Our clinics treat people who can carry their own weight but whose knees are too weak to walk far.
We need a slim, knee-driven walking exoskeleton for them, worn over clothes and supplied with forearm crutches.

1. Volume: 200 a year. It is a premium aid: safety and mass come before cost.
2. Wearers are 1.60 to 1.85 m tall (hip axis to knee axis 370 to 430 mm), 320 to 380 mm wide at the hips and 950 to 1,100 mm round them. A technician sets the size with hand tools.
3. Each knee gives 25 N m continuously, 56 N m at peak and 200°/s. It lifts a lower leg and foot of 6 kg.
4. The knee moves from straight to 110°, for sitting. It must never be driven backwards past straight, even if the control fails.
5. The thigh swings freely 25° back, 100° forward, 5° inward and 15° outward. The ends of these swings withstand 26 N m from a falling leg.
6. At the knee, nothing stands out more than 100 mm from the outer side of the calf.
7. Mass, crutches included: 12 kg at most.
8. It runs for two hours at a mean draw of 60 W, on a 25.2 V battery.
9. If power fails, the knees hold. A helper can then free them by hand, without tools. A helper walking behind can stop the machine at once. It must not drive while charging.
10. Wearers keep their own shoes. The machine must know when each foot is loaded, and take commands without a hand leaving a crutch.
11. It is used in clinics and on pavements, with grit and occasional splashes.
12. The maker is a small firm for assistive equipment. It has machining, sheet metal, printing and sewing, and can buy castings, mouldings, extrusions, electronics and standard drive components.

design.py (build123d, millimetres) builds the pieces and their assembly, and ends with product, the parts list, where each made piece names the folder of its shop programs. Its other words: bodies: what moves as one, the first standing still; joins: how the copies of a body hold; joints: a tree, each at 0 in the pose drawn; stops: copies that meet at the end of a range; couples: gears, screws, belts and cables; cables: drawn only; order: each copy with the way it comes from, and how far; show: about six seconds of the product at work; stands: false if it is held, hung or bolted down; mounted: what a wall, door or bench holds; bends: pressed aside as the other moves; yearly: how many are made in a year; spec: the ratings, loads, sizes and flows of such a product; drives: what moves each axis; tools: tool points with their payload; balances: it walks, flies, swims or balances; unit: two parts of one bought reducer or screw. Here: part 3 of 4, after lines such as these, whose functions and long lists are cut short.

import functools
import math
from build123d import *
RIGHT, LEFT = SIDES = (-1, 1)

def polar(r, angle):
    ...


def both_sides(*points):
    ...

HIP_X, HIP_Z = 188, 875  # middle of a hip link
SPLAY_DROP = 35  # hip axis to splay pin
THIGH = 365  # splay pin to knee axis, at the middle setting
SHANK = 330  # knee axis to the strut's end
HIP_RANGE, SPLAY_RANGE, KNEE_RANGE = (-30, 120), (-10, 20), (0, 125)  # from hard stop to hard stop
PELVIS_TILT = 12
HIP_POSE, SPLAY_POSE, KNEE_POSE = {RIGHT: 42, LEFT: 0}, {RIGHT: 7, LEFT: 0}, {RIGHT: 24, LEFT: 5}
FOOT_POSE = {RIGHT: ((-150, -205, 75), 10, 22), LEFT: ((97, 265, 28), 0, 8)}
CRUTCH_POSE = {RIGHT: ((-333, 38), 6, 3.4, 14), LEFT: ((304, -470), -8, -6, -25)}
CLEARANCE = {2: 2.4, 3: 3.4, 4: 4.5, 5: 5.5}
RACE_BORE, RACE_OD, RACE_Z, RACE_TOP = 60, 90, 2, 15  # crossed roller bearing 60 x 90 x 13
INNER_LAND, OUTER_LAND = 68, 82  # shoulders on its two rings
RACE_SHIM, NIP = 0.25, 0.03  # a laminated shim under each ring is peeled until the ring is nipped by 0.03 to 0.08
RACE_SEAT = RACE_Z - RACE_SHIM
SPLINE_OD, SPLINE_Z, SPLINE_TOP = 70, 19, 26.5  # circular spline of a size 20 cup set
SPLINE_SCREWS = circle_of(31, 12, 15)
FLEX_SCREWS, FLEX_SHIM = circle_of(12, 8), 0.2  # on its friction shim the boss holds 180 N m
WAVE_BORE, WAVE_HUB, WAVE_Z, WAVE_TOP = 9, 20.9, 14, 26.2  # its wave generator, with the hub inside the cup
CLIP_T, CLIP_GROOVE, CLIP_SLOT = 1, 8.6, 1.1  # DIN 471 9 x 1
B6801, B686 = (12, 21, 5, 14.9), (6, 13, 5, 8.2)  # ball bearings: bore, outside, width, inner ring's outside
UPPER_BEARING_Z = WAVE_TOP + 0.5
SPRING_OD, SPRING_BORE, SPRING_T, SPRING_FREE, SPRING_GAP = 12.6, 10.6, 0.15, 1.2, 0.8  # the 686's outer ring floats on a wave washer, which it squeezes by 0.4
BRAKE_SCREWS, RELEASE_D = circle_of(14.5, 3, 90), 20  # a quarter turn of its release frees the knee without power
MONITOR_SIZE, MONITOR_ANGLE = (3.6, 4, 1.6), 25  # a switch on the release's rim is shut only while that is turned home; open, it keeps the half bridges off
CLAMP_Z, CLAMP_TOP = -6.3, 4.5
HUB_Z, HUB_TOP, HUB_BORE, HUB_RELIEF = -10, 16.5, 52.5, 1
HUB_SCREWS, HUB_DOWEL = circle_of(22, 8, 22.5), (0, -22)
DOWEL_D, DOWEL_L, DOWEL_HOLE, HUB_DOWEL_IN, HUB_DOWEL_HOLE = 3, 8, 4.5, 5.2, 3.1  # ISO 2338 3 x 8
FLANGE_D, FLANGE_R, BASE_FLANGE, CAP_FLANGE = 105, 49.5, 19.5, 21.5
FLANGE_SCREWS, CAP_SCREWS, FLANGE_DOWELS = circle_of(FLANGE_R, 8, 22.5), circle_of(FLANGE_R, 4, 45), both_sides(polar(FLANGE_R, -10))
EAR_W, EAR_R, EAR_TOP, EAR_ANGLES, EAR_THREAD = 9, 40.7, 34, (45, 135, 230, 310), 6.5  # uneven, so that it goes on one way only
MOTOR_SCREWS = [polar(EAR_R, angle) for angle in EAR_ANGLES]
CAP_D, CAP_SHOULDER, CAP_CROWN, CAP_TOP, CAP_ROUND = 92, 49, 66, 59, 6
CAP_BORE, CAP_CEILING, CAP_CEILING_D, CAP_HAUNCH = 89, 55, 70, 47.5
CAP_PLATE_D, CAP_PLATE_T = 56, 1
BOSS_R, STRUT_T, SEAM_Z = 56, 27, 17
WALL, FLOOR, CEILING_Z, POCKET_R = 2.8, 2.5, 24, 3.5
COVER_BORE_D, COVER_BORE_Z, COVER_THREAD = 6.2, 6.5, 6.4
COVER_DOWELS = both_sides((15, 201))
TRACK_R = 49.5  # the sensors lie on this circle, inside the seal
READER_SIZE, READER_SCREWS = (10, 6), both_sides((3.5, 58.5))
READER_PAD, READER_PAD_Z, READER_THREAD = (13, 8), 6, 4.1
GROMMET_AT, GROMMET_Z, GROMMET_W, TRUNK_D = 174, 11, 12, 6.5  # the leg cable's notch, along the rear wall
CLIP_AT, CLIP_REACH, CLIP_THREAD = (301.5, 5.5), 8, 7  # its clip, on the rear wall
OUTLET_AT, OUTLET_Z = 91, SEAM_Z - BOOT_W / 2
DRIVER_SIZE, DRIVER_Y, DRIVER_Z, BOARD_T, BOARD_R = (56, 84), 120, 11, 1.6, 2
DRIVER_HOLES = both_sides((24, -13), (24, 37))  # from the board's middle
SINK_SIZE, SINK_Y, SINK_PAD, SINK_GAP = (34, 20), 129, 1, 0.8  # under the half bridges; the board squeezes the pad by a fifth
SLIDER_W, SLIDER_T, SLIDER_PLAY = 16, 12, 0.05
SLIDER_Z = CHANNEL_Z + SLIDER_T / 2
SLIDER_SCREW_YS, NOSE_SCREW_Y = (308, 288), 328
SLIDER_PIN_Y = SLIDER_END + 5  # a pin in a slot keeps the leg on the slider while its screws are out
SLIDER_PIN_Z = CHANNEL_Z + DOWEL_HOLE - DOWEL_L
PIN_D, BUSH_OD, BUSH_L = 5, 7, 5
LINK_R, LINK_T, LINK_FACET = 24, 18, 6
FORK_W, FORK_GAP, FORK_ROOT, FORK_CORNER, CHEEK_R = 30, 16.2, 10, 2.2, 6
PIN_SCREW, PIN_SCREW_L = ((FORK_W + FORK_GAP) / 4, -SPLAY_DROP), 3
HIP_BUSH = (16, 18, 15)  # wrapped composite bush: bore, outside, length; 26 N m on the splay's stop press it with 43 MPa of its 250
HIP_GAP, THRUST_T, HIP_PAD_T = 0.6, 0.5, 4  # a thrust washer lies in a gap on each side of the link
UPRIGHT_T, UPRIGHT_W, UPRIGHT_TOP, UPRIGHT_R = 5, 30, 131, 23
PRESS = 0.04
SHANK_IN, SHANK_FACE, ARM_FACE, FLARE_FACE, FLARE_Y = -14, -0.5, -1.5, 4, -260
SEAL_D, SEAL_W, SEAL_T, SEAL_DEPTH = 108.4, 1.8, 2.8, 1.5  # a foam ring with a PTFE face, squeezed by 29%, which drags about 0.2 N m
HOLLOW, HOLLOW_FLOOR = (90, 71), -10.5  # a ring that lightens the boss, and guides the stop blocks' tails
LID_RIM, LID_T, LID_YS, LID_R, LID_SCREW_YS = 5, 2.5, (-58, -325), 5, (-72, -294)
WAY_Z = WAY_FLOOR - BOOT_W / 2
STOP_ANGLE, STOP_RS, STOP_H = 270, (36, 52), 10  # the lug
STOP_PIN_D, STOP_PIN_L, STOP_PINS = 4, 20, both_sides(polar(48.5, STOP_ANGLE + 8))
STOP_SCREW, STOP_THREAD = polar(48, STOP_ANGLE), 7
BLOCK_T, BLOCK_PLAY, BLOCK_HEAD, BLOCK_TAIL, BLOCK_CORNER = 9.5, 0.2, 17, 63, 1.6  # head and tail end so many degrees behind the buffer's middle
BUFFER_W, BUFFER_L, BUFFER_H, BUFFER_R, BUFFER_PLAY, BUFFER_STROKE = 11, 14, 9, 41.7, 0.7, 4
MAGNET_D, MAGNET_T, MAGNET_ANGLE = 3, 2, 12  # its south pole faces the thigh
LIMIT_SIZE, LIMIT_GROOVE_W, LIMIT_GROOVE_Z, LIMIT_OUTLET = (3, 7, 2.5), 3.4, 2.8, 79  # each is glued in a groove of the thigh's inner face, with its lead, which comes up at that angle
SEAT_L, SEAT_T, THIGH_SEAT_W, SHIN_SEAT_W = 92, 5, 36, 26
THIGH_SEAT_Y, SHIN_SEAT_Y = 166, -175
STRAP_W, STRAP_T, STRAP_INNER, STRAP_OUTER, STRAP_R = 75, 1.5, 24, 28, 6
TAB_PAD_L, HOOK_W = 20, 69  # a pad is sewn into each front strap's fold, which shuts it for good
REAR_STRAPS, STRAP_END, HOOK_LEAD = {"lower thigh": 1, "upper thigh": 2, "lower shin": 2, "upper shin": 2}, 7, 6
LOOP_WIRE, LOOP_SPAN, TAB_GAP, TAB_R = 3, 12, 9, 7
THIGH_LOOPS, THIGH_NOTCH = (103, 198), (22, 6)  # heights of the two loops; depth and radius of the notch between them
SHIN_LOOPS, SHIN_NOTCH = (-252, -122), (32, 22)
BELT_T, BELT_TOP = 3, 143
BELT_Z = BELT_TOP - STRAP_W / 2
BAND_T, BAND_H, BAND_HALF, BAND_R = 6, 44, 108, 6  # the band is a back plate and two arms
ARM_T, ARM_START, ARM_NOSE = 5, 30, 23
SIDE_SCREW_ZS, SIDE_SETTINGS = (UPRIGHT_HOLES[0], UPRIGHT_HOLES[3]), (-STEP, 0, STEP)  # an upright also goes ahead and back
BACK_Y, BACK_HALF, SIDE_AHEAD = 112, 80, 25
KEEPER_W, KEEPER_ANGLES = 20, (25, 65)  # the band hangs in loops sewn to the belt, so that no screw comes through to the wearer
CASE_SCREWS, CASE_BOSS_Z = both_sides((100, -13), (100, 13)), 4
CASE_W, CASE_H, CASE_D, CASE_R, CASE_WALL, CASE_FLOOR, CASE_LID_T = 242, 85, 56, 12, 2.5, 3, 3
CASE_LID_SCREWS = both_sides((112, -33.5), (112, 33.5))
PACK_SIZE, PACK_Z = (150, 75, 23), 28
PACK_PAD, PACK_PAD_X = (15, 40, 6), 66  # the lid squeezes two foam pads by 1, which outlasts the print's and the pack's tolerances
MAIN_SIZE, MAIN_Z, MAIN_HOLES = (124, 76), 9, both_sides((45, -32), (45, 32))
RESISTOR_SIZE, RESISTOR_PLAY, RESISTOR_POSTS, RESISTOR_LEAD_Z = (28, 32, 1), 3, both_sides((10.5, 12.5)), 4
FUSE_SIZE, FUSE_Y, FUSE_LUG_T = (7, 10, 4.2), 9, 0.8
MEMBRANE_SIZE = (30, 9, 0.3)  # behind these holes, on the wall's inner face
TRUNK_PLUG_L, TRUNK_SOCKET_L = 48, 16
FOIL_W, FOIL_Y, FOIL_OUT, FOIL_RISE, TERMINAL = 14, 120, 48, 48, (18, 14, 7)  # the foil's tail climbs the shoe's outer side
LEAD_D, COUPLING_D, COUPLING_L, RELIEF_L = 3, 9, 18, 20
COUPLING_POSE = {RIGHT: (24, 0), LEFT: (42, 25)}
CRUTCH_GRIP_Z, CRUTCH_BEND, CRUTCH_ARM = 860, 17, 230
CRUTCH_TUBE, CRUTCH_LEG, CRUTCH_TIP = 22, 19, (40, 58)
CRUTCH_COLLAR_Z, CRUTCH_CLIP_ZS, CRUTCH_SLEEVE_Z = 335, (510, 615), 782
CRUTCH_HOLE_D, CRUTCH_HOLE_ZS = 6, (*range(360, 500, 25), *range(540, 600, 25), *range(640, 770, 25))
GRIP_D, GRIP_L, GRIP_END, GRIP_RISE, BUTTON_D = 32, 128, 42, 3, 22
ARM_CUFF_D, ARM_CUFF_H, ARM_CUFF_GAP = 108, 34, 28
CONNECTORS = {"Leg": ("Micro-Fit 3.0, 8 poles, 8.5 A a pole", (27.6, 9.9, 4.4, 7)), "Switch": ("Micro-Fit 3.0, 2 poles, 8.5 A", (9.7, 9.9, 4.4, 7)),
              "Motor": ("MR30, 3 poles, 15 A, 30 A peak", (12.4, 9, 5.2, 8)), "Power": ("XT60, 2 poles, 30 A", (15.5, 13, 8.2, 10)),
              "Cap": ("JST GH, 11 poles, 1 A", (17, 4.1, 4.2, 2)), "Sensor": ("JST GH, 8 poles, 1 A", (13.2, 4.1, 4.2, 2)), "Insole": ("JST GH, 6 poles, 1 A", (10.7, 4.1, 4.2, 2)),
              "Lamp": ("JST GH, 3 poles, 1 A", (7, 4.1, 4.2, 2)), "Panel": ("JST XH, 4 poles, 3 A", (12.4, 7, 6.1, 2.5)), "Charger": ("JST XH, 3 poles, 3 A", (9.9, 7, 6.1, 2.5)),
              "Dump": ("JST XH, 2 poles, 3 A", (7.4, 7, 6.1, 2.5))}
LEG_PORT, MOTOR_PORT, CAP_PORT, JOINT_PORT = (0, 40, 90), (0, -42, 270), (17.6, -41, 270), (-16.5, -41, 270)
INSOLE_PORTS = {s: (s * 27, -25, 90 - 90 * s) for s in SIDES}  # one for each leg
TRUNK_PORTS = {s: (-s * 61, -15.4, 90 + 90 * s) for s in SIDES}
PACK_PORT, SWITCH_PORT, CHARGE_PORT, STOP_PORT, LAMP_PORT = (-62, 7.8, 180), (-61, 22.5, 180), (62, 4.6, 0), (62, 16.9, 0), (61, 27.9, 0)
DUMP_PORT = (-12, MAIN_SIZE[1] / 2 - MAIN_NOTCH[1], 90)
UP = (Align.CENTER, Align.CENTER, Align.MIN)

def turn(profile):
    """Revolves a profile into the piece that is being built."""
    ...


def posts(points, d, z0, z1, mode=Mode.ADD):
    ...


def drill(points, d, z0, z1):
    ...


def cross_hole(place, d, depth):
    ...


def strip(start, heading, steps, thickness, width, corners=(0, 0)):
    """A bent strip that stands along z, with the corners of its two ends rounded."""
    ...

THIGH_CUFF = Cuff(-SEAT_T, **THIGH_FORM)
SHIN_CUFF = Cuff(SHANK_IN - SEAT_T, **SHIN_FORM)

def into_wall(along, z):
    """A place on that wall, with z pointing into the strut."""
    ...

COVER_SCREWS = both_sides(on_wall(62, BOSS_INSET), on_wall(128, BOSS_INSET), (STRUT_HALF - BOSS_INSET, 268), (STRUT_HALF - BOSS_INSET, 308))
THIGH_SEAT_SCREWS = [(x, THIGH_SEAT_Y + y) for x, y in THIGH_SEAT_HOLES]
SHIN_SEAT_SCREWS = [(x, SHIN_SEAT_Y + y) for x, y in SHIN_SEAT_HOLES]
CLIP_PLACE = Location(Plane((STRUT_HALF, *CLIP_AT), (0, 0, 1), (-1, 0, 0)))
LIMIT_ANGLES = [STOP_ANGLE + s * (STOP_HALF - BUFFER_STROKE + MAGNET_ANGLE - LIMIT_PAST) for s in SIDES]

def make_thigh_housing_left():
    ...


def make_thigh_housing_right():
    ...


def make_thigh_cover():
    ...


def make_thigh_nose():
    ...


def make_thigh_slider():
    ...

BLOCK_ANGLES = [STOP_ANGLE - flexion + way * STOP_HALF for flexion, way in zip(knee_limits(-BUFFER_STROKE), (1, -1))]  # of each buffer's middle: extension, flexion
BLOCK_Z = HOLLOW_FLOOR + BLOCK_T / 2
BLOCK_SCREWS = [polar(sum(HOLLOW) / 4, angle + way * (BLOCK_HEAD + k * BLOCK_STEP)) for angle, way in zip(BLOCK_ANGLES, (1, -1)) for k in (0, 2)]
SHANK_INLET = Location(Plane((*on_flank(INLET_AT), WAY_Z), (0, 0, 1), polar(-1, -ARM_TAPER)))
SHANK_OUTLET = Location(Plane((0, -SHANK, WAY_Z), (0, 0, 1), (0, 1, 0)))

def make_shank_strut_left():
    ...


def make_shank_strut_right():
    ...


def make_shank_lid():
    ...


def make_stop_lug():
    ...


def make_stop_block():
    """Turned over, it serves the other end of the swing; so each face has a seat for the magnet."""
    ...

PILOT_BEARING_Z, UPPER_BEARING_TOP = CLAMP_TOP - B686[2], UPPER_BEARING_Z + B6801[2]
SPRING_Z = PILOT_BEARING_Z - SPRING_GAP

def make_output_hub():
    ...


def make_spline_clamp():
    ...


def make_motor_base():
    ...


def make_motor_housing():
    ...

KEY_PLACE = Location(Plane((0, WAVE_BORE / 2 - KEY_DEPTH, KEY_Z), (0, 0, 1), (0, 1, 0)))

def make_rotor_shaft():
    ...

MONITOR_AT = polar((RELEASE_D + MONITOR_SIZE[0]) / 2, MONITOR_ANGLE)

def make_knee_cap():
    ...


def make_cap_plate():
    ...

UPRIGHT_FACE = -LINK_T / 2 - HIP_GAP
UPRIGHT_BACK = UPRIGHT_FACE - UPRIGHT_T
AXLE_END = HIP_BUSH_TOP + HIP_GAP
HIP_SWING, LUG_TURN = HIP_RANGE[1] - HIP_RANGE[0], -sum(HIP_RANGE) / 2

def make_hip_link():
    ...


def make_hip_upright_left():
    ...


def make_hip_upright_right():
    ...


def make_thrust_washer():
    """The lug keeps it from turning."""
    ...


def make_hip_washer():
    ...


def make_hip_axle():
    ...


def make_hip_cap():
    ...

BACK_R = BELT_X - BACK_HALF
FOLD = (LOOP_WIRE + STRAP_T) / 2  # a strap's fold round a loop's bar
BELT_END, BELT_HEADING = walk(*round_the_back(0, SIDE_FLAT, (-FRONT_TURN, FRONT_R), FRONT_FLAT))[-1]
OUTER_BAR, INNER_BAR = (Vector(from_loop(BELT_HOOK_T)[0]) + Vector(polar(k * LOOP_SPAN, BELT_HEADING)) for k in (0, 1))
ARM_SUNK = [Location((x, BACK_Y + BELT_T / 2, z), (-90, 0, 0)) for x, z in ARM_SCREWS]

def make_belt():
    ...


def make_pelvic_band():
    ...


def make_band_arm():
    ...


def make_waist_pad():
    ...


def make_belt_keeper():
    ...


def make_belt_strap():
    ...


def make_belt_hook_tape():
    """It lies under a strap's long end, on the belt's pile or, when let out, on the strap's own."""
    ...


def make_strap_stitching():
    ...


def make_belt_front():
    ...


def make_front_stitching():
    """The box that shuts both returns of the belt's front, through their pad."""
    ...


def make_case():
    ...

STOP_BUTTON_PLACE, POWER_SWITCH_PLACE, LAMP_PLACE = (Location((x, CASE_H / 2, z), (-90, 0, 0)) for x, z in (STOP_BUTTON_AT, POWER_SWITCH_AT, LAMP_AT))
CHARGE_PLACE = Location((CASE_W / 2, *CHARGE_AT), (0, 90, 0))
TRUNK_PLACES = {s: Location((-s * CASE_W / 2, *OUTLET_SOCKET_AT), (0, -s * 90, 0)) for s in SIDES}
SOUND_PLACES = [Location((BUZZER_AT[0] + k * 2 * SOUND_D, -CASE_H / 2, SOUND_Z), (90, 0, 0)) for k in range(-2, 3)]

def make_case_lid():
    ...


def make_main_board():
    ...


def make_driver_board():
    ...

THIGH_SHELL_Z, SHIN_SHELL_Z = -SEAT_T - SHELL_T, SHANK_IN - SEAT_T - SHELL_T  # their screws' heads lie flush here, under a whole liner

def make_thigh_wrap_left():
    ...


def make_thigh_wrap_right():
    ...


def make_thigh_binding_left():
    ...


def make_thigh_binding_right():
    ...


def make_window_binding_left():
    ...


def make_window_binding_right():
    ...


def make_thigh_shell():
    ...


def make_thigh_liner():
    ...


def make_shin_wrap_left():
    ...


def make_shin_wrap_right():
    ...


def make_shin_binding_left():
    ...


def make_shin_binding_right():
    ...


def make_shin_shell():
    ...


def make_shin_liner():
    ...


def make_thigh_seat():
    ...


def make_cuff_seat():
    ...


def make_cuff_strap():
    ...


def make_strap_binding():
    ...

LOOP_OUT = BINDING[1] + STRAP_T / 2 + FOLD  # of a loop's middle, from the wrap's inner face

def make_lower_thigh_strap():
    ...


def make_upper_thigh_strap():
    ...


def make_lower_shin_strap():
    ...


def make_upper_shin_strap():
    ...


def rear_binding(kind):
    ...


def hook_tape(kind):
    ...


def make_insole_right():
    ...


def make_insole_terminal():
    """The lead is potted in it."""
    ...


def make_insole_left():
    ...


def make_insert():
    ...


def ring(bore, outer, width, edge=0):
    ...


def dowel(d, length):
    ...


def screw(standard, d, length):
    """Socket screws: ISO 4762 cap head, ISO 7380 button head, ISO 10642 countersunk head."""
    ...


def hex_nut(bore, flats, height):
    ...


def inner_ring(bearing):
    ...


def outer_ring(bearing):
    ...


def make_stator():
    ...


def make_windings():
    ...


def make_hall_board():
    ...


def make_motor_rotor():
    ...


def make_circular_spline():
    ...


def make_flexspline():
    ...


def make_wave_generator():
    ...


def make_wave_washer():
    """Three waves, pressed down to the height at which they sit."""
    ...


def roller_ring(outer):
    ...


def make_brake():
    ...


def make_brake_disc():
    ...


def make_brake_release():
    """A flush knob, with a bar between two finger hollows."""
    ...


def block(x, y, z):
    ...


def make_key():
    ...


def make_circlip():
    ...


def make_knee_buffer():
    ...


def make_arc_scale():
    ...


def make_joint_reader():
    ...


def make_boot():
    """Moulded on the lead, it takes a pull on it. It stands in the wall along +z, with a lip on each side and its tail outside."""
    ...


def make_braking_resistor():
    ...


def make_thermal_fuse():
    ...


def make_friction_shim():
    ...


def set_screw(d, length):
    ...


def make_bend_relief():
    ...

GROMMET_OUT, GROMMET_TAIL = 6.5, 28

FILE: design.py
def make_leg_grommet():
    """An elbow moulded on the leg cable. It stands in the wall along +z, with a lip on each side, and leads the cable up the strut."""
    with BuildPart() as grommet:
        Box(GROMMET_W + 0.2, GROMMET_W + 0.2, WALL, align=UP)
        with Locations((0, 0, -0.75), (0, 0, WALL + 0.75)):
            Box(GROMMET_W + 3, GROMMET_W + 4, 1.5)
        with Locations(Location((0, -GROMMET_W / 2, -GROMMET_OUT), (-90, 0, 0))):
            Cylinder(GROMMET_OUT - 0.5, GROMMET_W + 2, align=UP)
            Cone(GROMMET_OUT - 0.5, TRUNK_D / 2 + 1, GROMMET_TAIL + GROMMET_W / 2, align=UP)
        cross_hole(Location((0, GROMMET_TAIL, -GROMMET_OUT), (90, 0, 0)), TRUNK_D, GROMMET_TAIL - GROMMET_W / 2)
    return grommet.part


def make_cable_clip():
    """A P-clip; its screw goes in along +z."""
    r = TRUNK_D / 2 + 1
    with BuildPart() as clip:
        with BuildSketch(Plane.XZ):
            with Locations((-3.5, 0)):
                Rectangle(CLIP_REACH + 3.5, 2, align=(Align.MIN, Align.MAX))
            with Locations((CLIP_REACH, -r)):
                Circle(r)
                Circle(TRUNK_D / 2, mode=Mode.SUBTRACT)
        extrude(amount=4, both=True)
        drill([(0, 0)], CLEARANCE[3], -2, 0)
    return clip.part


def make_case_socket():
    with BuildPart() as socket:
        turn([(0, -TRUNK_SOCKET_L), (15, -TRUNK_SOCKET_L), (15, 0), (18, 0), (18, 2, 0.5), (12, 2), (12, -10), (0, -10)])
    return socket.part


def make_case_plug():
    with BuildPart() as plug:
        turn([(0, -10), (12, -10, 0.5), (12, 2), (15, 2, 0.5), (15, 26, 0.5), (13, 26), (13, 33), (TRUNK_D + 2, TRUNK_PLUG_L), (TRUNK_D, TRUNK_PLUG_L), (TRUNK_D, 33), (0, 33)])
    return plug.part


def make_status_lamp():
    with BuildPart() as lamp:
        turn([(0, -13), (8, -13), (8, 0), (9.5, 0), (9.5, 1.5, 0.5), (5, 1.5), (5, 3.5, 1), (0, 3.5)])
    return lamp.part


def terminals(points, size, z):
    with Locations(*[(x, y, z - size[2]) for x, y in points]):
        Box(*size, align=UP)


STOP_TABS, SWITCH_TABS, CHARGE_TABS = both_sides((4.5, -5), (4.5, 5)), [(0, -3.5), (0, 3.5)], [(0, 0), (0, -4), (0, 4)]


def make_stop_button():
    with BuildPart() as body:
        turn([(0, -28), (16, -28), (16, 0), (20, 0), (20, 5, 0.5), (0, 5)])
        terminals(STOP_TABS, (2.8, 0.5, 6), -28)
    return body.part


def make_stop_head():
    with BuildPart() as head:
        turn([(0, 5), (14, 5), (14, 13), (30, 13, 1), (30, 27, 4), (0, 27)])
    return head.part


def make_power_switch():
    with BuildPart() as switch:
        turn([(0, -14), (20, -14, 1), (20, 0), (23, 0), (23, 2, 1), (16.6, 2), (16.6, 4.4, 1.5), (0, 4.4)])
        terminals(SWITCH_TABS, (4.8, 0.8, 8), -14)
    return switch.part


def make_charge_socket():
    with BuildPart() as socket:
        turn([(0, -14), (12, -14), (12, 0), (13.8, 0), (13.8, 2, 0.4), (6.3, 2), (6.3, -8), (2.45, -8), (2.45, 0), (0, 0)])
        terminals(CHARGE_TABS, (2.2, 0.4, 4.5), -14)
    return socket.part


def connector_socket(size):
    """Its mouth is at x = 0 and faces +x; a rib keys the plug."""
    width, depth, height, _ = size
    with BuildPart() as socket:
        Box(depth, width, height, align=(Align.MAX, Align.CENTER, Align.MIN))
        add(connector_plug(size), mode=Mode.SUBTRACT)
    return socket.part


def connector_plug(size):
    width, depth, height, out = size
    with BuildPart() as plug:
        with Locations((0, 0, 0.6)):
            Box(depth * 0.7, width - 1.4, height - 1.2, align=(Align.MAX, Align.CENTER, Align.MIN))
            Box(depth * 0.7, 1, 0.8, align=(Align.MAX, Align.MIN, Align.MIN), mode=Mode.SUBTRACT)
        with Locations((0, 0, 0.2)):
            Box(out, width - 0.6, height - 0.2, align=(Align.MIN, Align.CENTER, Align.MIN))
    return plug.part


def make_loop():
    with BuildPart() as loop:
        with BuildLine(Plane.XZ) as middle:
            FilletPolyline(*[(x * LOOP_SPAN / 2, z * (STRAP_W / 2 + 4)) for x, z in ((1, -1), (1, 1), (-1, 1), (-1, -1))], radius=LOOP_WIRE, close=True)
        with BuildSketch(middle.wire() ^ 0):
            Circle(LOOP_WIRE / 2)
        sweep(path=middle.wire())
    return loop.part


GRIP_PLACE, ARM_PLACE = (Location((0, 0, CRUTCH_GRIP_Z), (angle, 0, 0)) for angle in (90 - GRIP_RISE, -CRUTCH_BEND))
HANDLE_D = CRUTCH_TUBE + 8


def make_crutch_tip():
    d, height = CRUTCH_TIP
    with BuildPart() as tip:
        turn([(0, 0), (d - 4, 0), (d, 3), (d, 14), (d - 3, 17), (CRUTCH_LEG + 9, height, 2), (CRUTCH_LEG, height), (CRUTCH_LEG, 20), (0, 20)])
    return tip.part


def make_crutch_shaft():
    with BuildPart() as shaft:
        posts([(0, 0)], CRUTCH_LEG, 20, CRUTCH_COLLAR_Z)
        posts([(0, 0)], CRUTCH_TUBE, CRUTCH_COLLAR_Z, CRUTCH_SLEEVE_Z)
        posts([(0, 0)], CRUTCH_TUBE + 4, CRUTCH_COLLAR_Z - 12, CRUTCH_COLLAR_Z + 12)
        for z in CRUTCH_CLIP_ZS:
            posts([(0, 0)], CRUTCH_TUBE + 3, z - 5, z + 5)
            with Locations(Location((0, 0, z), (0, 90, 0))):
                Cylinder(4, CRUTCH_TUBE + 10)
        drill([(0, 0)], CRUTCH_LEG - 2.5, 20, CRUTCH_SLEEVE_Z)
        with Locations(*[Location((0, 0, z), (0, 90, 0)) for z in CRUTCH_HOLE_ZS]):
            Cylinder(CRUTCH_HOLE_D / 2, 2 * CRUTCH_TUBE, mode=Mode.SUBTRACT)
    return shaft.part


def make_crutch_handle():
    with BuildPart() as handle:
        posts([(0, 0)], HANDLE_D, CRUTCH_SLEEVE_Z, CRUTCH_GRIP_Z)
        with Locations((0, 0, CRUTCH_GRIP_Z)):
            Sphere(GRIP_D / 2 + 2)
        with Locations(ARM_PLACE):
            Cylinder(HANDLE_D / 2 - 1, 60, align=UP)
            Cylinder(CRUTCH_TUBE / 2, CRUTCH_ARM, align=UP)
        with BuildPart(mode=Mode.PRIVATE) as grip:
            turn([(0, 0), (GRIP_D, 0), (GRIP_D, GRIP_L - 22), (GRIP_END, GRIP_L - 12), (GRIP_END, GRIP_L, 4), (BUTTON_D, GRIP_L), (BUTTON_D, GRIP_L - 8), (0, GRIP_L - 8)])
        add(grip.part.moved(GRIP_PLACE))
    return handle.part


def make_crutch_button():
    with BuildPart() as button:
        turn([(0, GRIP_L - 8), (BUTTON_D, GRIP_L - 8), (BUTTON_D, GRIP_L + 2, 2), (0, GRIP_L + 3)])
    return button.part


def make_crutch_cuff():
    radius, wall = ARM_CUFF_D / 2 - 2, 4
    gap = math.degrees(math.asin(ARM_CUFF_GAP / 2 / radius))
    return strip(polar(radius, gap - 90), gap, [(360 - 2 * gap, radius)], wall, ARM_CUFF_H, (10, 10))


# ======== Frames
PELVIS = Pos(0, 0, HIP_Z) * Rot(PELVIS_TILT, 0, 0)
WAIST = PELVIS * Pos(0, 0, BELT_Z)
BAND = WAIST * Location(Plane((0, BACK_Y + BELT_T / 2 + ARM_T, 0), (-1, 0, 0), (0, 1, 0)))
CASE = BAND * Pos(0, 0, BAND_T)
SIDE = {s: PELVIS * Location(Plane((s * HIP_X, 0, 0), (0, s, 0), (s, 0, 0))) for s in SIDES}
HIP = {s: SIDE[s] * Rot(0, 0, -s * HIP_POSE[s]) for s in SIDES}
KNEE = {s: HIP[s] * Pos(0, -SPLAY_DROP, 0) * Rot(-SPLAY_POSE[s], 0, 0) * Pos(0, -THIGH, -SLIDER_Z) for s in SIDES}
SHIN = {s: KNEE[s] * Rot(0, 0, s * KNEE_POSE[s]) for s in SIDES}
FOOT = {s: Pos(heel) * Rot(0, 0, 180 + s * out) * Rot(up, 0, 0) for s, (heel, up, out) in FOOT_POSE.items()}
CRUTCH = {s: Pos(*tip, CRUTCH_TIP[0] / 2 * math.sin(math.radians(math.hypot(ahead, across)))) * Rot(ahead, across, about) for s, (tip, ahead, across, about) in CRUTCH_POSE.items()}
FLIP = Rot(180, 0, 0)
DRIVER = {s: KNEE[s] * Pos(0, DRIVER_Y, DRIVER_Z) for s in SIDES}
MAIN = CASE * Pos(0, 0, MAIN_Z)


def handed(s, place):
    """A place on the left leg, or its mirror image on the right one."""
    plane = Plane(place)
    return Location(Plane(*[Vector(s * v.X, v.Y, v.Z) for v in (plane.origin, plane.x_dir, plane.z_dir)]))


def on_legs(frames, points=((0, 0),), z=0, turned=Location()):
    """Places on the right leg, then on the left."""
    return [frames[s] * Pos(s * x, y, z) * turned for s in SIDES for x, y in points]


def port(board, x, y, facing):
    return board * Pos(x, y, BOARD_T) * Rot(0, 0, facing)


def cuff_loops(s):
    """The thigh's two loops and the shin's two: x runs to the back, and y inward."""
    lift = Pos(0, -LOOP_OUT, 0)
    planes = [(frames[s], cuff.closure(y)) for frames, cuff, ys in ((KNEE, THIGH_CUFF, THIGH_LOOPS), (SHIN, SHIN_CUFF, SHIN_LOOPS)) for y in ys]
    return [frame * handed(s, Location(plane)) * Rot(90 - 90 * s, 0, 0) * lift for frame, plane in planes]

def coupling(s):
    """The middle of an insole's coupling; z points on along the lead."""
    outward, back = COUPLING_POSE[s]
    return SHIN[s] * Pos(0, -SHANK - 10, WAY_Z) * Rot(0, 0, s * back) * Rot(90 - outward, 0, 0) * Pos(0, 0, 4 + RELIEF_L + COUPLING_L / 2)


TERMINALS = {s: FOOT[s] * Pos(-s * (FOIL_OUT + TERMINAL[0] / 2 - 2), FOIL_Y, FOIL_RISE + TERMINAL[2] / 2) for s in SIDES}
LOOPS = [place for s in SIDES for place in cuff_loops(s)]
STRAPS = [loop * Rot(0, 180, 0) * Pos(LOOP_SPAN / 2, 0, 0) for loop in LOOPS]
REAR = {kind: [loop * Pos(LOOP_SPAN / 2, 0, 0) for loop in LOOPS[k::len(REAR_STRAPS)]] for k, kind in enumerate(REAR_STRAPS)}
BELT_HALVES = [WAIST * Rot(0, 90 - 90 * s, 0) for s in SIDES]
KEEPERS = [half * Pos(BACK_HALF, BACK_Y - BACK_R) * Location(Plane((*polar(BACK_R + BELT_T / 2, a), 0), (0, 0, 1), (*polar(1, a + 90), 0))) for half in BELT_HALVES for a in KEEPER_ANGLES]
SPLAY_PINS = on_legs(HIP, [(0, -SPLAY_DROP)], 0, Rot(0, 90, 0))
BOOTS = [frames[s] * handed(s, place) for s in SIDES for frames, place in ((KNEE, into_wall(OUTLET_AT, OUTLET_Z)), (SHIN, SHANK_INLET), (SHIN, SHANK_OUTLET))]
BLOCKS = [SHIN[s] * Rot(0, 0, 90 + s * (angle - 90)) * Pos(0, 0, BLOCK_Z) * Rot(90 - 90 * s * way, 0, 0) for s in SIDES for angle, way in zip(BLOCK_ANGLES, (1, -1))]
MAGNETS = [polar(TRACK_R, angle + way * MAGNET_ANGLE) for angle, way in zip(BLOCK_ANGLES, (1, -1))]
GROMMETS = [KNEE[s] * handed(s, into_wall(GROMMET_AT, GROMMET_Z)) * Rot(0, 0, 90 - 90 * s) for s in SIDES]
CLIPS = [KNEE[s] * handed(s, CLIP_PLACE) for s in SIDES]
TRUNK_SOCKETS = [CASE * TRUNK_PLACES[s] for s in SIDES]
DRIVER_PORTS = {"Leg": LEG_PORT, "Motor": MOTOR_PORT, "Cap": CAP_PORT, "Sensor": JOINT_PORT}
MAIN_PORTS = {"Power": PACK_PORT, "Switch": SWITCH_PORT, "Charger": CHARGE_PORT, "Panel": STOP_PORT, "Lamp": LAMP_PORT, "Dump": DUMP_PORT}
PORTS = {**{use: [port(DRIVER[s], *at) for s in SIDES] for use, at in DRIVER_PORTS.items()}, "Insole": [port(DRIVER[s], *INSOLE_PORTS[s]) for s in SIDES],
         **{use: [port(MAIN, *at)] for use, at in MAIN_PORTS.items()}}
PORTS["Leg"] += [port(MAIN, *TRUNK_PORTS[s]) for s in SIDES]

if __name__ == "__main__":
    belt, belt_front, belt_strap, waist_pad, keeper = make_belt(), make_belt_front(), make_belt_strap(), make_waist_pad(), make_belt_keeper()
    belt_hook, strap_stitching, front_stitching, front_pad = make_belt_hook_tape(), make_strap_stitching(), make_front_stitching(), block(2 * (INNER_BAR.X - LOOP_WIRE), LOOP_WIRE, HOOK_W)
    pelvic_band, band_arm, hip_washer, hip_pad = make_pelvic_band(), make_band_arm(), make_hip_washer(), ring(0, 2 * UPRIGHT_R, HIP_PAD_T, 1)
    case, case_lid, main_board, driver_board = make_case(), make_case_lid(), make_main_board(), make_driver_board()
    upright_right, upright_left, thrust_washer, friction_shim = make_hip_upright_right(), make_hip_upright_left(), make_thrust_washer(), make_friction_shim()
    axle, link, hip_cap, slider, cover, nose = make_hip_axle(), make_hip_link(), make_hip_cap(), make_thigh_slider(), make_thigh_cover(), make_thigh_nose()
    housing_right, housing_left, shank_right, shank_left = make_thigh_housing_right(), make_thigh_housing_left(), make_shank_strut_right(), make_shank_strut_left()
    base, motor_housing, cap, cap_plate = make_motor_base(), make_motor_housing(), make_knee_cap(), make_cap_plate()
    shaft, hub, clamp = make_rotor_shaft(), make_output_hub(), make_spline_clamp()
    shank_lid, thigh_seat, shin_seat, strap, strap_binding = make_shank_lid(), make_thigh_seat(), make_cuff_seat(), make_cuff_strap(), make_strap_binding()
    lower_thigh_strap, upper_thigh_strap, lower_shin_strap, upper_shin_strap = make_lower_thigh_strap(), make_upper_thigh_strap(), make_lower_shin_strap(), make_upper_shin_strap()
    lower_thigh_edging, upper_thigh_edging, lower_shin_edging, upper_shin_edging = (rear_binding(kind) for kind in REAR_STRAPS)
    lower_thigh_hook, upper_thigh_hook, lower_shin_hook, upper_shin_hook = (hook_tape(kind) for kind in REAR_STRAPS)
    thigh_shell, thigh_liner, shin_shell, shin_liner = make_thigh_shell(), make_thigh_liner(), make_shin_shell(), make_shin_liner()
    thigh_wrap_right, thigh_binding_right, window_binding_right = make_thigh_wrap_right(), make_thigh_binding_right(), make_window_binding_right()
    thigh_wrap_left, thigh_binding_left, window_binding_left = make_thigh_wrap_left(), make_thigh_binding_left(), make_window_binding_left()
    shin_wrap_right, shin_binding_right, shin_wrap_left, shin_binding_left = make_shin_wrap_right(), make_shin_binding_right(), make_shin_wrap_left(), make_shin_binding_left()
    insole_right, insole_left, terminal = make_insole_right(), make_insole_left(), make_insole_terminal()
    stator, windings, hall_board, rotor = make_stator(), make_windings(), make_hall_board(), make_motor_rotor()
    brake, brake_disc, release, wave_washer = make_brake(), make_brake_disc(), make_brake_release(), make_wave_washer()
    spline, flexspline, generator, race_outer, race_inner = make_circular_spline(), make_flexspline(), make_wave_generator(), roller_ring(True), roller_ring(False)
    outer_6801, inner_6801, outer_686, inner_686 = outer_ring(B6801), inner_ring(B6801), outer_ring(B686), inner_ring(B686)
    key, circlip, shim, seal = make_key(), make_circlip(), ring(WAVE_BORE, 14.5, UPPER_BEARING_Z - WAVE_TOP), ring(SEAL_D - SEAL_W, SEAL_D + SEAL_W, SEAL_T)
    outer_shim, inner_shim = ring(OUTER_LAND, RACE_OD - 0.2, RACE_SHIM), ring(RACE_BORE + 0.2, INNER_LAND, RACE_SHIM)
    arc_scale, reader, buffer, stop_lug, stop_block = make_arc_scale(), make_joint_reader(), make_knee_buffer(), make_stop_lug(), make_stop_block()
    monitor, resistor, thermal_fuse, membrane = block(*MONITOR_SIZE), make_braking_resistor(), make_thermal_fuse(), block(*MEMBRANE_SIZE)
    limit_switch, magnet, thermal_pad = block(*LIMIT_SIZE), ring(0, MAGNET_D, MAGNET_T, 0.2), block(*SINK_SIZE, SINK_PAD)
    small_dowel, knee_stop, splay_pin, pin_screw = dowel(DOWEL_D, DOWEL_L), dowel(STOP_PIN_D, STOP_PIN_L), dowel(PIN_D, FORK_W), set_screw(3, PIN_SCREW_L)
    tab_pad, pack_pad = block(TAB_PAD_L, LOOP_WIRE, HOOK_W), block(*PACK_PAD)
    bush, hip_bush, case_washer = ring(PIN_D + 0.04, BUSH_OD + PRESS, BUSH_L, 0.3), ring(HIP_BUSH[0] + 0.02, HIP_BUSH[1] + PRESS, HIP_BUSH[2], 0.4), ring(4.3, 9, 0.8)
    m2x5, m3x6, m3x8, m3x12, m3x16 = screw(4762, 2, 5), screw(4762, 3, 6), screw(4762, 3, 8), screw(4762, 3, 12), screw(4762, 3, 16)
    button_m3x8, button_m3x10, button_m3x12, button_m4x10, button_m5x10 = screw(7380, 3, 8), screw(7380, 3, 10), screw(7380, 3, 12), screw(7380, 4, 10), screw(7380, 5, 10)
    sunk_m3x8, sunk_m3x16, sunk_m4x10, sunk_m4x14, sunk_m4x16 = screw(10642, 3, 8), screw(10642, 3, 16), screw(10642, 4, 10), screw(10642, 4, 14), screw(10642, 4, 16)
    sunk_m5x10, sunk_m5x12, sunk_m5x20, insert = screw(10642, 5, 10), screw(10642, 5, 12), screw(10642, 5, 20), make_insert()
    loop, boot, barrel, relief = make_loop(), make_boot(), ring(LEAD_D, COUPLING_D, COUPLING_L, 0.6), make_bend_relief()
    grommet, clip, case_socket, case_plug, socket_nut = make_leg_grommet(), make_cable_clip(), make_case_socket(), make_case_plug(), hex_nut(15, 17, 3)
    lamp, lamp_nut = make_status_lamp(), hex_nut(8, 10, 2.5)
    pack, stop_button, stop_head, stop_nut = block(*PACK_SIZE), make_stop_button(), make_stop_head(), ring(16, 20, 4)
    power_switch, switch_nut, charge_socket, charge_nut = make_power_switch(), ring(20, 24, 4), make_charge_socket(), hex_nut(12, 14, 4.3)
    sockets, plugs = ({use: shape(size) for use, (_, size) in CONNECTORS.items()} for shape in (connector_socket, connector_plug))
    crutch_tip, crutch_shaft, crutch_handle, crutch_button, crutch_cuff = make_crutch_tip(), make_crutch_shaft(), make_crutch_handle(), make_crutch_button(), make_crutch_cuff()
    assembly = Compound(children=[
        WAIST * belt,  # Belt-1
        WAIST * belt_front,  # Belt front-1
        WAIST * Pos(0, INNER_BAR.Y, -HOOK_W / 2) * front_pad,  # Belt front pad-1
        WAIST * Pos(0, INNER_BAR.Y - FOLD - STRAP_T / 2, 0) * front_stitching,  # Front stitching-1
        *[half * belt_strap for half in BELT_HALVES],  # Belt strap
        *[half * belt_hook for half in BELT_HALVES],  # Belt hook tape
        *[half * strap_stitching for half in BELT_HALVES],  # Strap stitching
        *[place * keeper for place in KEEPERS],  # Belt keeper
        *[half * Pos((OUTER_BAR + INNER_BAR) / 2) * Rot(0, 0, BELT_HEADING) * loop for half in BELT_HALVES],  # Belt loop
        WAIST * waist_pad,  # Waist pad-1
        BAND * pelvic_band,  # Pelvic band-1
        *[half * band_arm for half in BELT_HALVES],  # Band arm
        *[half * place * FLIP * sunk_m5x10 for half in BELT_HALVES for place in ARM_SUNK],  # Band screw
        *[place * button_m5x10 for place in on_legs(SIDE, [(0, z) for z in SIDE_SCREW_ZS], UPRIGHT_FACE)],  # Upright screw
        *[CASE * Pos(*at, CASE_BOSS_Z) * case_washer for at in CASE_SCREWS],  # Case washer
        *[CASE * Pos(*at, CASE_BOSS_Z + 0.8) * button_m4x10 for at in CASE_SCREWS],  # Case screw
        CASE * case,  # Case-1
        CASE * Pos(0, 0, CASE_D) * case_lid,  # Case lid-1
        CASE * SOUND_PLACES[2] * Pos(0, 0, -CASE_WALL - MEMBRANE_SIZE[2]) * membrane,  # Sound membrane-1
        *[CASE * Pos(*at, z) * insert for points, z in ((MAIN_HOLES, MAIN_Z), (CASE_LID_SCREWS, CASE_D)) for at in points],  # Case insert
        *[CASE * Pos(*at, CASE_D + CASE_LID_T) * sunk_m3x8 for at in CASE_LID_SCREWS],  # Case lid screw
        CASE * resistor,  # Braking resistor-1
        CASE * Pos(0, 0, RESISTOR_SIZE[2]) * thermal_fuse,  # Thermal fuse-1
        CASE * Pos(0, 0, RESISTOR_SIZE[2] + FUSE_LUG_T) * m3x6,  # Resistor screw-1
        MAIN * main_board,  # Main board-1
        *[MAIN * Pos(*at, BOARD_T) * m3x6 for at in MAIN_HOLES],  # Main board screw
        CASE * Pos(0, 0, PACK_Z) * pack,  # Battery pack-1
        *[CASE * Pos(s * PACK_PAD_X, 0, CASE_D - PACK_PAD[2]) * pack_pad for s in SIDES],  # Pack pad
        CASE * STOP_BUTTON_PLACE * stop_button,  # Stop button-1
        CASE * STOP_BUTTON_PLACE * stop_head,  # Stop button head-1
        CASE * STOP_BUTTON_PLACE * Pos(0, 0, -CASE_WALL - 4) * stop_nut,  # Stop button nut-1
        CASE * POWER_SWITCH_PLACE * power_switch,  # Power switch-1
        CASE * POWER_SWITCH_PLACE * Pos(0, 0, -CASE_WALL - 4) * switch_nut,  # Power switch nut-1
        CASE * CHARGE_PLACE * charge_socket,  # Charging socket-1
        CASE * CHARGE_PLACE * Pos(0, 0, -CASE_WALL - 4.3) * charge_nut,  # Charging socket nut-1
        CASE * LAMP_PLACE * lamp,  # Status lamp-1
        CASE * LAMP_PLACE * Pos(0, 0, -CASE_WALL - 2.5) * lamp_nut,  # Status lamp nut-1
        *[place * case_socket for place in TRUNK_SOCKETS],  # Case socket
        *[place * Pos(0, 0, -CASE_WALL - 3) * socket_nut for place in TRUNK_SOCKETS],  # Case socket nut
        *[place * case_plug for place in TRUNK_SOCKETS],  # Case plug
        SIDE[RIGHT] * upright_right,  # Hip upright right-1
        SIDE[LEFT] * upright_left,  # Hip upright left-1
        *[place * axle for place in on_legs(SIDE)],  # Hip axle
        *[SIDE[s] * Pos(0, 0, UPRIGHT_FACE) * Rot(0, 0, s * LUG_TURN) * thrust_washer for s in SIDES],  # Thrust washer
        *[place * hip_pad for place in on_legs(SIDE, z=UPRIGHT_BACK - HIP_PAD_T)],  # Hip pad
        *[place * hip_bush for place in on_legs(HIP, z=-LINK_T / 2)],  # Hip bush
        *[place * hip_washer for place in on_legs(SIDE, z=AXLE_END - THRUST_T)],  # Hip washer
        *[place * sunk_m5x12 for place in on_legs(SIDE, z=LINK_T / 2)],  # Hip screw
        *[place * link for place in on_legs(HIP)],  # Hip link
        *[place * hip_cap for place in on_legs(SIDE)],  # Hip cap
        *[place * Pos(0, 0, -FORK_W / 2) * splay_pin for place in SPLAY_PINS],  # Splay pin
        *[HIP[s] * Pos(*PIN_SCREW, -PIN_D / 2 - PIN_SCREW_L) * FLIP * pin_screw for s in SIDES],  # Splay pin screw
        *[place * Rot(0, 90 * k, 0) * Pos(0, 0, SLIDER_W / 2 - SLIDER_PLAY - BUSH_L) * bush for place in on_legs(KNEE, [(0, THIGH)], SLIDER_Z) for k in SIDES],  # Splay bush
        *[place * slider for place in on_legs(KNEE)],  # Thigh slider
        *[place * small_dowel for place in on_legs(KNEE, [(0, SLIDER_PIN_Y)], SLIDER_PIN_Z)],  # Slider pin
        *[place * sunk_m5x20 for place in on_legs(KNEE, [(0, y) for y in SLIDER_SCREW_YS], STRUT_T)],  # Slider screw
        *[place * nose for place in on_legs(KNEE)],  # Thigh nose
        *[place * sunk_m5x20 for place in on_legs(KNEE, [(0, NOSE_SCREW_Y)], STRUT_T)],  # Nose screw
        KNEE[RIGHT] * housing_right,  # Thigh housing right-1
        KNEE[LEFT] * housing_left,  # Thigh housing left-1
        *[place * cover for place in on_legs(KNEE)],  # Thigh cover
        *[place * m3x16 for place in on_legs(KNEE, COVER_SCREWS, COVER_BORE_Z, FLIP)],  # Cover screw
        *[place * small_dowel for place in on_legs(KNEE, FLANGE_DOWELS + COVER_DOWELS, SEAM_Z - DOWEL_HOLE)],  # Housing dowel
        *[place * stop_lug for place in on_legs(KNEE)],  # Stop lug
        *[place * knee_stop for place in on_legs(KNEE, STOP_PINS, -STOP_H)],  # Knee stop pin
        *[place * sunk_m3x16 for place in on_legs(KNEE, [STOP_SCREW], -STOP_H, FLIP)],  # Stop lug screw
        *[place * reader for place in on_legs(KNEE)],  # Joint reader
        *[place * m2x5 for place in on_legs(KNEE, READER_SCREWS, READER_PAD_Z + BOARD_T)],  # Reader screw
        *[KNEE[s] * Rot(0, 0, angle) * Pos(TRACK_R, 0, LIMIT_GROOVE_Z - LIMIT_SIZE[2]) * limit_switch for s in SIDES for angle in LIMIT_ANGLES],  # Limit switch
        *[place * thermal_pad for place in on_legs(KNEE, [(0, SINK_Y)], DRIVER_Z - SINK_GAP)],  # Thermal pad
        *[place * driver_board for place in on_legs(DRIVER)],  # Driver board
        *[place * m3x6 for place in on_legs(DRIVER, DRIVER_HOLES, BOARD_T)],  # Driver board screw
        *[place * grommet for place in GROMMETS],  # Leg grommet
        *[place * clip for place in CLIPS],  # Cable clip
        *[place * Pos(0, 0, -2) * FLIP * button_m3x8 for place in CLIPS],  # Clip screw
        *[place * boot for place in BOOTS],  # Cable boot
        *[place * base for place in on_legs(KNEE)],  # Motor base
        *[place * button_m3x10 for place in on_legs(KNEE, FLANGE_SCREWS, BASE_FLANGE)],  # Flange screw
        *[place * motor_housing for place in on_legs(KNEE)],  # Motor housing
        *[place * m3x8 for place in on_legs(KNEE, MOTOR_SCREWS, EAR_TOP)],  # Motor screw
        *[place * stator for place in on_legs(KNEE)],  # Knee stator
        *[place * windings for place in on_legs(KNEE)],  # Knee windings
        *[place * hall_board for place in on_legs(KNEE)],  # Hall board
        *[place * rotor for place in on_legs(KNEE)],  # Knee rotor
        *[place * shaft for place in on_legs(KNEE)],  # Rotor shaft
        *[place * outer_6801 for place in on_legs(KNEE, z=UPPER_BEARING_Z)],  # Rotor bearing outer ring
        *[place * inner_6801 for place in on_legs(KNEE, z=UPPER_BEARING_Z)],  # Rotor bearing inner ring
        *[place * wave_washer for place in on_legs(SHIN, z=SPRING_Z)],  # Wave washer
        *[place * outer_686 for place in on_legs(SHIN, z=PILOT_BEARING_Z)],  # Pilot bearing outer ring
        *[place * inner_686 for place in on_legs(KNEE, z=PILOT_BEARING_Z)],  # Pilot bearing inner ring
        *[place * shim for place in on_legs(KNEE, z=WAVE_TOP)],  # Rotor shim
        *[place * KEY_PLACE * key for place in on_legs(KNEE)],  # Rotor key
        *[place * circlip for place in on_legs(KNEE, z=WAVE_Z - CLIP_T)],  # Rotor circlip
        *[place * generator for place in on_legs(KNEE)],  # Wave generator
        *[place * spline for place in on_legs(KNEE)],  # Circular spline
        *[place * button_m3x12 for place in on_legs(KNEE, SPLINE_SCREWS, SPLINE_Z, FLIP)],  # Spline screw
        *[place * flexspline for place in on_legs(SHIN)],  # Flexspline
        *[place * friction_shim for place in on_legs(SHIN)],  # Friction shim
        *[place * clamp for place in on_legs(SHIN)],  # Spline clamp
        *[place * m3x12 for place in on_legs(SHIN, FLEX_SCREWS, CLAMP_TOP)],  # Flexspline screw
        *[place * hub for place in on_legs(SHIN)],  # Output hub
        *[place * small_dowel for place in on_legs(SHIN, [HUB_DOWEL], HUB_Z + HUB_DOWEL_IN - DOWEL_L)],  # Hub dowel
        *[place * sunk_m4x10 for place in on_legs(SHIN, HUB_SCREWS, SHANK_IN, FLIP)],  # Hub screw
        *[place * race_outer for place in on_legs(KNEE)],  # Knee bearing outer ring
        *[place * race_inner for place in on_legs(SHIN)],  # Knee bearing inner ring
        *[place * outer_shim for place in on_legs(KNEE, z=RACE_SEAT)],  # Outer shim
        *[place * inner_shim for place in on_legs(SHIN, z=RACE_SEAT)],  # Inner shim
        *[place * cap for place in on_legs(KNEE)],  # Knee cap
        *[place * button_m3x12 for place in on_legs(KNEE, CAP_SCREWS, CAP_FLANGE)],  # Cap screw
        *[place * cap_plate for place in on_legs(KNEE, z=CAP_TOP - CAP_PLATE_T)],  # Cap plate
        *[place * brake for place in on_legs(KNEE)],  # Knee brake
        *[place * brake_disc for place in on_legs(KNEE)],  # Brake disc
        *[place * sunk_m3x8 for place in on_legs(KNEE, BRAKE_SCREWS, CAP_TOP - CAP_PLATE_T)],  # Brake screw
        *[place * release for place in on_legs(KNEE)],  # Brake release
        *[place * monitor for place in on_legs(KNEE, z=CAP_CEILING, turned=Location(MONITOR_AT, MONITOR_ANGLE))],  # Release switch
        SHIN[RIGHT] * shank_right,  # Shank strut right-1
        SHIN[LEFT] * shank_left,  # Shank strut left-1
        *[place * seal for place in on_legs(SHIN, z=SHANK_FACE - SEAL_DEPTH)],  # Knee seal
        *[place * stop_block for place in BLOCKS],  # Stop block
        *[place * sunk_m4x10 for place in on_legs(SHIN, BLOCK_SCREWS, SHANK_IN, FLIP)],  # Stop block screw
        *[place * Pos(BUFFER_R, 0, 0) * buffer for place in BLOCKS],  # Knee buffer
        *[SHIN[s] * Rot(0, 0, KNEE_RANGE[1] * (s == RIGHT)) * arc_scale for s in SIDES],  # Arc scale
        *[place * magnet for place in on_legs(SHIN, MAGNETS, HOLLOW_FLOOR + BLOCK_T - MAGNET_T)],  # Limit magnet
        *[place * shank_lid for place in on_legs(SHIN)],  # Shank lid
        *[place * sunk_m3x8 for place in on_legs(SHIN, [(0, y) for y in LID_SCREW_YS], SHANK_IN, FLIP)],  # Shank lid screw
        *[place * thigh_seat for place in on_legs(KNEE, [(0, THIGH_SEAT_Y)], -SEAT_T)],  # Thigh seat
        *[place * shin_seat for place in on_legs(SHIN, [(0, SHIN_SEAT_Y)], SHANK_IN - SEAT_T)],  # Cuff seat
        *[place * thigh_shell for place in on_legs(KNEE)],  # Thigh shell
        *[place * thigh_liner for place in on_legs(KNEE)],  # Thigh liner
        *[place * sunk_m4x14 for place in on_legs(KNEE, THIGH_SEAT_SCREWS, THIGH_SHELL_Z, FLIP)],  # Thigh shell screw
        KNEE[RIGHT] * thigh_wrap_right,  # Thigh wrap right-1
        KNEE[LEFT] * thigh_wrap_left,  # Thigh wrap left-1
        KNEE[RIGHT] * thigh_binding_right,  # Thigh binding right-1
        KNEE[LEFT] * thigh_binding_left,  # Thigh binding left-1
        KNEE[RIGHT] * window_binding_right,  # Window binding right-1
        KNEE[LEFT] * window_binding_left,  # Window binding left-1
        *[place * shin_shell for place in on_legs(SHIN)],  # Shin shell
        *[place * shin_liner for place in on_legs(SHIN)],  # Shin liner
        *[place * sunk_m4x16 for place in on_legs(SHIN, SHIN_SEAT_SCREWS, SHIN_SHELL_Z, FLIP)],  # Shin shell screw
        SHIN[RIGHT] * shin_wrap_right,  # Shin wrap right-1
        SHIN[LEFT] * shin_wrap_left,  # Shin wrap left-1
        SHIN[RIGHT] * shin_binding_right,  # Shin binding right-1
        SHIN[LEFT] * shin_binding_left,  # Shin binding left-1
        *[place * loop for place in LOOPS],  # Cuff loop
        *[place * strap for place in STRAPS],  # Cuff strap
        *[place * Pos(STRAP_INNER - 1 - TAB_PAD_L / 2, 0, -HOOK_W / 2) * tab_pad for place in STRAPS],  # Strap pad
        *[place * Pos(0, -FOLD - STRAP_T / 2, 0) * Rot(90, 0, 0) * strap_binding for place in STRAPS],  # Strap binding
        *[place * lower_thigh_strap for place in REAR["lower thigh"]],  # Lower thigh strap
        *[place * lower_thigh_edging for place in REAR["lower thigh"]],  # Lower thigh edging
        *[place * lower_thigh_hook for place in REAR["lower thigh"]],  # Lower thigh hook tape
        *[place * upper_thigh_strap for place in REAR["upper thigh"]],  # Upper thigh strap
        *[place * upper_thigh_edging for place in REAR["upper thigh"]],  # Upper thigh edging
        *[place * upper_thigh_hook for place in REAR["upper thigh"]],  # Upper thigh hook tape
        *[place * lower_shin_strap for place in REAR["lower shin"]],  # Lower shin strap
        *[place * lower_shin_edging for place in REAR["lower shin"]],  # Lower shin edging
        *[place * lower_shin_hook for place in REAR["lower shin"]],  # Lower shin hook tape
        *[place * upper_shin_strap for place in REAR["upper shin"]],  # Upper shin strap
        *[place * upper_shin_edging for place in REAR["upper shin"]],  # Upper shin edging
        *[place * upper_shin_hook for place in REAR["upper shin"]],  # Upper shin hook tape
        *[coupling(s) * Pos(0, 0, -COUPLING_L / 2) * barrel for s in SIDES],  # Insole coupling
        *[coupling(s) * Rot(turned, 0, 0) * relief for s in SIDES for turned in (180, 0)],  # Bend relief
        FOOT[RIGHT] * insole_right,  # Insole right-1
        FOOT[LEFT] * insole_left,  # Insole left-1
        *[TERMINALS[s] * terminal for s in SIDES],  # Insole terminal
        *[place * sockets["Leg"] for place in PORTS["Leg"]],  # Leg socket
        *[place * plugs["Leg"] for place in PORTS["Leg"]],  # Leg plug
        *[place * sockets["Motor"] for place in PORTS["Motor"]],  # Motor socket
        *[place * plugs["Motor"] for place in PORTS["Motor"]],  # Motor plug
        *[place * sockets["Cap"] for place in PORTS["Cap"]],  # Cap socket
        *[place * plugs["Cap"] for place in PORTS["Cap"]],  # Cap plug
        *[place * sockets["Sensor"] for place in PORTS["Sensor"]],  # Sensor socket
        *[place * plugs["Sensor"] for place in PORTS["Sensor"]],  # Sensor plug
        *[place * sockets["Insole"] for place in PORTS["Insole"]],  # Insole socket
        *[place * plugs["Insole"] for place in PORTS["Insole"]],  # Insole plug
        *[place * sockets["Power"] for place in PORTS["Power"]],  # Power socket
        *[place * plugs["Power"] for place in PORTS["Power"]],  # Power plug
        *[place * sockets["Switch"] for place in PORTS["Switch"]],  # Switch socket
        *[place * plugs["Switch"] for place in PORTS["Switch"]],  # Switch plug
        *[place * sockets["Charger"] for place in PORTS["Charger"]],  # Charger socket
        *[place * plugs["Charger"] for place in PORTS["Charger"]],  # Charger plug
        *[place * sockets["Panel"] for place in PORTS["Panel"]],  # Panel socket
        *[place * plugs["Panel"] for place in PORTS["Panel"]],  # Panel plug
        *[place * sockets["Lamp"] for place in PORTS["Lamp"]],  # Lamp socket
        *[place * plugs["Lamp"] for place in PORTS["Lamp"]],  # Lamp plug
        *[place * sockets["Dump"] for place in PORTS["Dump"]],  # Dump socket
        *[place * plugs["Dump"] for place in PORTS["Dump"]],  # Dump plug
        *[CRUTCH[s] * crutch_tip for s in SIDES],  # Crutch tip
        *[CRUTCH[s] * crutch_shaft for s in SIDES],  # Crutch shaft
        *[CRUTCH[s] * crutch_handle for s in SIDES],  # Crutch handle

        *[CRUTCH[s] * GRIP_PLACE * crutch_button for s in SIDES],  # Crutch button
        *[CRUTCH[s] * ARM_PLACE * Pos(0, -(ARM_CUFF_D + CRUTCH_TUBE) / 2, CRUTCH_ARM - ARM_CUFF_H / 2) * crutch_cuff for s in SIDES],  # Crutch cuff
    ])


# ======== Product
HAND = {RIGHT: "right", LEFT: "left"}
AL6061, AL7075, AL5052, CASE_PLASTIC = "aluminium 6061-T6", "aluminium 7075-T6", "aluminium 5052-H32", "ABS V0"
RED, SILVER, GREY, BLACK, PALE = "#d8202a paint", "aluminium", "#8c917f fabric", "#1a1a1a fabric", "#dcdde2 fabric"
MOTOR = "frameless brushless motor kit, stator 70 x 10, 0.75 N m rated at 7.2 A, 2.1 N m peak, 3500 rpm at 48 V, with Hall sensors and thermistor"
REDUCER = "strain wave reducer set, cup type, size 20, ratio 50, 25 N m rated, 56 N m peak"
ROLLERS = "sealed crossed roller bearing RB 6013, bore 60, outside 90, width 13"
BRAKE = "spring-applied three-disc brake 1.2 N m with hand release and its monitor switch, 24 V, 9 W to open and 2 W to hold, 36 x 18.5, square hub 8"
TRUNK = "push-pull panel socket M15 x 1 and cable plug, keyed, 8 poles, 10 A a pole"
LAMP = "red and green panel LED with nut, hole 8, 20 mA"
STOP = "mushroom emergency stop switch for a 16 mm hole, latching, two NC contacts"
SWITCH = "round rocker switch with ring nut, hole 20, on-off, 3 A 30 V"
CHARGER = "DC barrel socket with a break contact, panel 5.5 x 2.5, M12, 30 V 5 A"
COUPLING = "push-pull cable coupling, 6 poles, with bend reliefs"
INSOLES = "pair of pressure insoles, four force sensors each, with tail and lead"
CRUTCH_UNIT = "forearm crutch, adjustable, with radio button in its grip"
REAR_NAMES = [kind.capitalize() for kind in REAR_STRAPS]


def made(material, finish, *names, **words):
    return {name: {"folder": name.lower().replace(" ", "_"), "material": material, "finish": finish, **words} for name in names}


def pair(*names):
    return [f"{name} {hand}" for name in names for hand in HAND.values()]


def standard(code, *names):
    return {name: {"bought": code} for name in names}


def bought(name, material, finish, grams, **words):
    return {"bought": name, "material": material, "finish": finish, "grams": grams, **words}


def thread(male, d, pitch, z0, z1, points=((0, 0),)):
    return [{"male": male, "d": d, "pitch": pitch, "from": [x, y, z0], "to": [x, y, z1]} for x, y in points]


PIECES = {
    **made(AL6061, RED, *pair("Thigh housing", "Shank strut"), "Thigh cover", "Thigh nose", "Hip cap"),
    **made(AL5052, RED, "Shank lid"),
    **made(AL6061, SILVER, "Knee cap", "Motor base", "Motor housing"),
    **made(AL7075, SILVER, "Output hub", "Stop lug", "Stop block", "Pelvic band", "Band arm", *pair("Hip upright")),
    **made(AL7075, RED, "Thigh slider", "Hip link"),
    **made("acetal (POM)", "black plastic", "Thrust washer", "Hip washer"),
    **made(AL5052, SILVER, "Cap plate", "Cuff seat", "Thigh seat"),
    **made(AL7075, "#9aa0a8 paint", "Thigh shell", "Shin shell"),
    **made("alloy steel 42CrMo4", "blackened steel", "Rotor shaft", "Spline clamp"),
    **made("stainless steel 303", "stainless steel", "Hip axle"),
    **made("fabric", GREY, *pair("Thigh wrap", "Shin wrap"), "Cuff strap", *[f"{kind} strap" for kind in REAR_NAMES]),
    **made("fabric", PALE, "Belt", "Belt front", "Belt strap", "Belt keeper"),
    **made("felt", "#c4c6ca felt", "Waist pad", "Thigh liner", "Shin liner"),
    **made(CASE_PLASTIC, "#dcdde2 plastic", "Case", "Case lid"),
    **made("FR4", "green", "Main board", "Driver board"),
    **standard("ISO4762 M2x5", "Reader screw"),
    **standard("ISO4762 M3x6", "Main board screw", "Driver board screw", "Resistor screw"),
    **standard("ISO4762 M3x8", "Motor screw"),
    **standard("ISO4762 M3x12", "Flexspline screw"),
    **standard("ISO4762 M3x16", "Cover screw"),
    **standard("ISO7380 M3x8", "Clip screw"),
    **standard("ISO7380 M3x10", "Flange screw"),
    **standard("ISO7380 M3x12", "Spline screw", "Cap screw"),
    **standard("ISO7380 M4x10", "Case screw"),
    **standard("ISO7380 M5x10", "Upright screw"),
    **standard("ISO10642 M3x8", "Case lid screw", "Brake screw", "Shank lid screw"),
    **standard("ISO10642 M3x16", "Stop lug screw"),
    **standard("ISO10642 M4x10", "Hub screw", "Stop block screw"),
    **standard("ISO10642 M4x14", "Thigh shell screw"),
    **standard("ISO10642 M4x16", "Shin shell screw"),
    **standard("ISO10642 M5x10", "Band screw"),
    **standard("ISO10642 M5x12", "Hip screw"),
    **standard("ISO10642 M5x20", "Slider screw", "Nose screw"),
    **standard("ISO7089 M4", "Case washer"),
    **standard("INSERT M3x5", "Case insert"),
    **standard("ISO2338 3x8", "Housing dowel", "Hub dowel", "Slider pin"),
    **standard("ISO4026 M3x3", "Splay pin screw"),
    "Splay pin": bought("hardened dowel pin 5 m6 x 30, steel, ISO 8734", "steel", "steel", 4.6),
    **standard("BEARING 6801", "Rotor bearing inner ring", "Rotor bearing outer ring"),
    **standard("BEARING 686", "Pilot bearing inner ring", "Pilot bearing outer ring"),
    **standard("MAGNET 3x2", "Limit magnet"),
    "Knee stop pin": bought("hardened dowel pin 4 m6 x 20, steel, ISO 8734", "steel", "steel", 2),
    "Knee buffer": bought("polyurethane buffer 14 x 11 x 9, 65 Shore D", "TPU", "yellow rubber", 1.6),
    "Knee seal": bought("closed-cell foam wiper ring with PTFE face, 110.2 x 106.6 x 2.8", "foam", "black foam", 0.4),
    "Wave washer": bought(f"wave spring washer for a 13 mm bearing, 12.6 x 10.6 x 0.15, free height {SPRING_FREE}, 12 N at {SPRING_GAP}", "spring steel", "blackened steel", 0.05, flexible=True),
    "Outer shim": bought("laminated shim ring 82 x 89.8, peeled in steps of 0.05 from 0.5", "steel", "steel", 2.1),
    "Inner shim": bought("laminated shim ring 60.2 x 68, peeled in steps of 0.05 from 0.5", "steel", "steel", 1.5),
    "Hip bush": bought("wrapped composite bush 16 x 18 x 15", "steel", "steel", 6),
    "Hip pad": bought("self-adhesive EVA foam pad 46 x 4", "foam", "#dcdde2 foam", 0.5),
    "Friction shim": bought("diamond-coated friction shim for a size 20 flexspline, 0.2 thick", "steel", "nickel", 0.8),
    "Pack pad": bought("self-adhesive EPDM foam pad 15 x 40 x 6", "foam", "black foam", 0.5),
    "Sound membrane": bought("self-adhesive waterproof acoustic membrane 30 x 9 x 0.3", "foam", "black foam", 0.1),
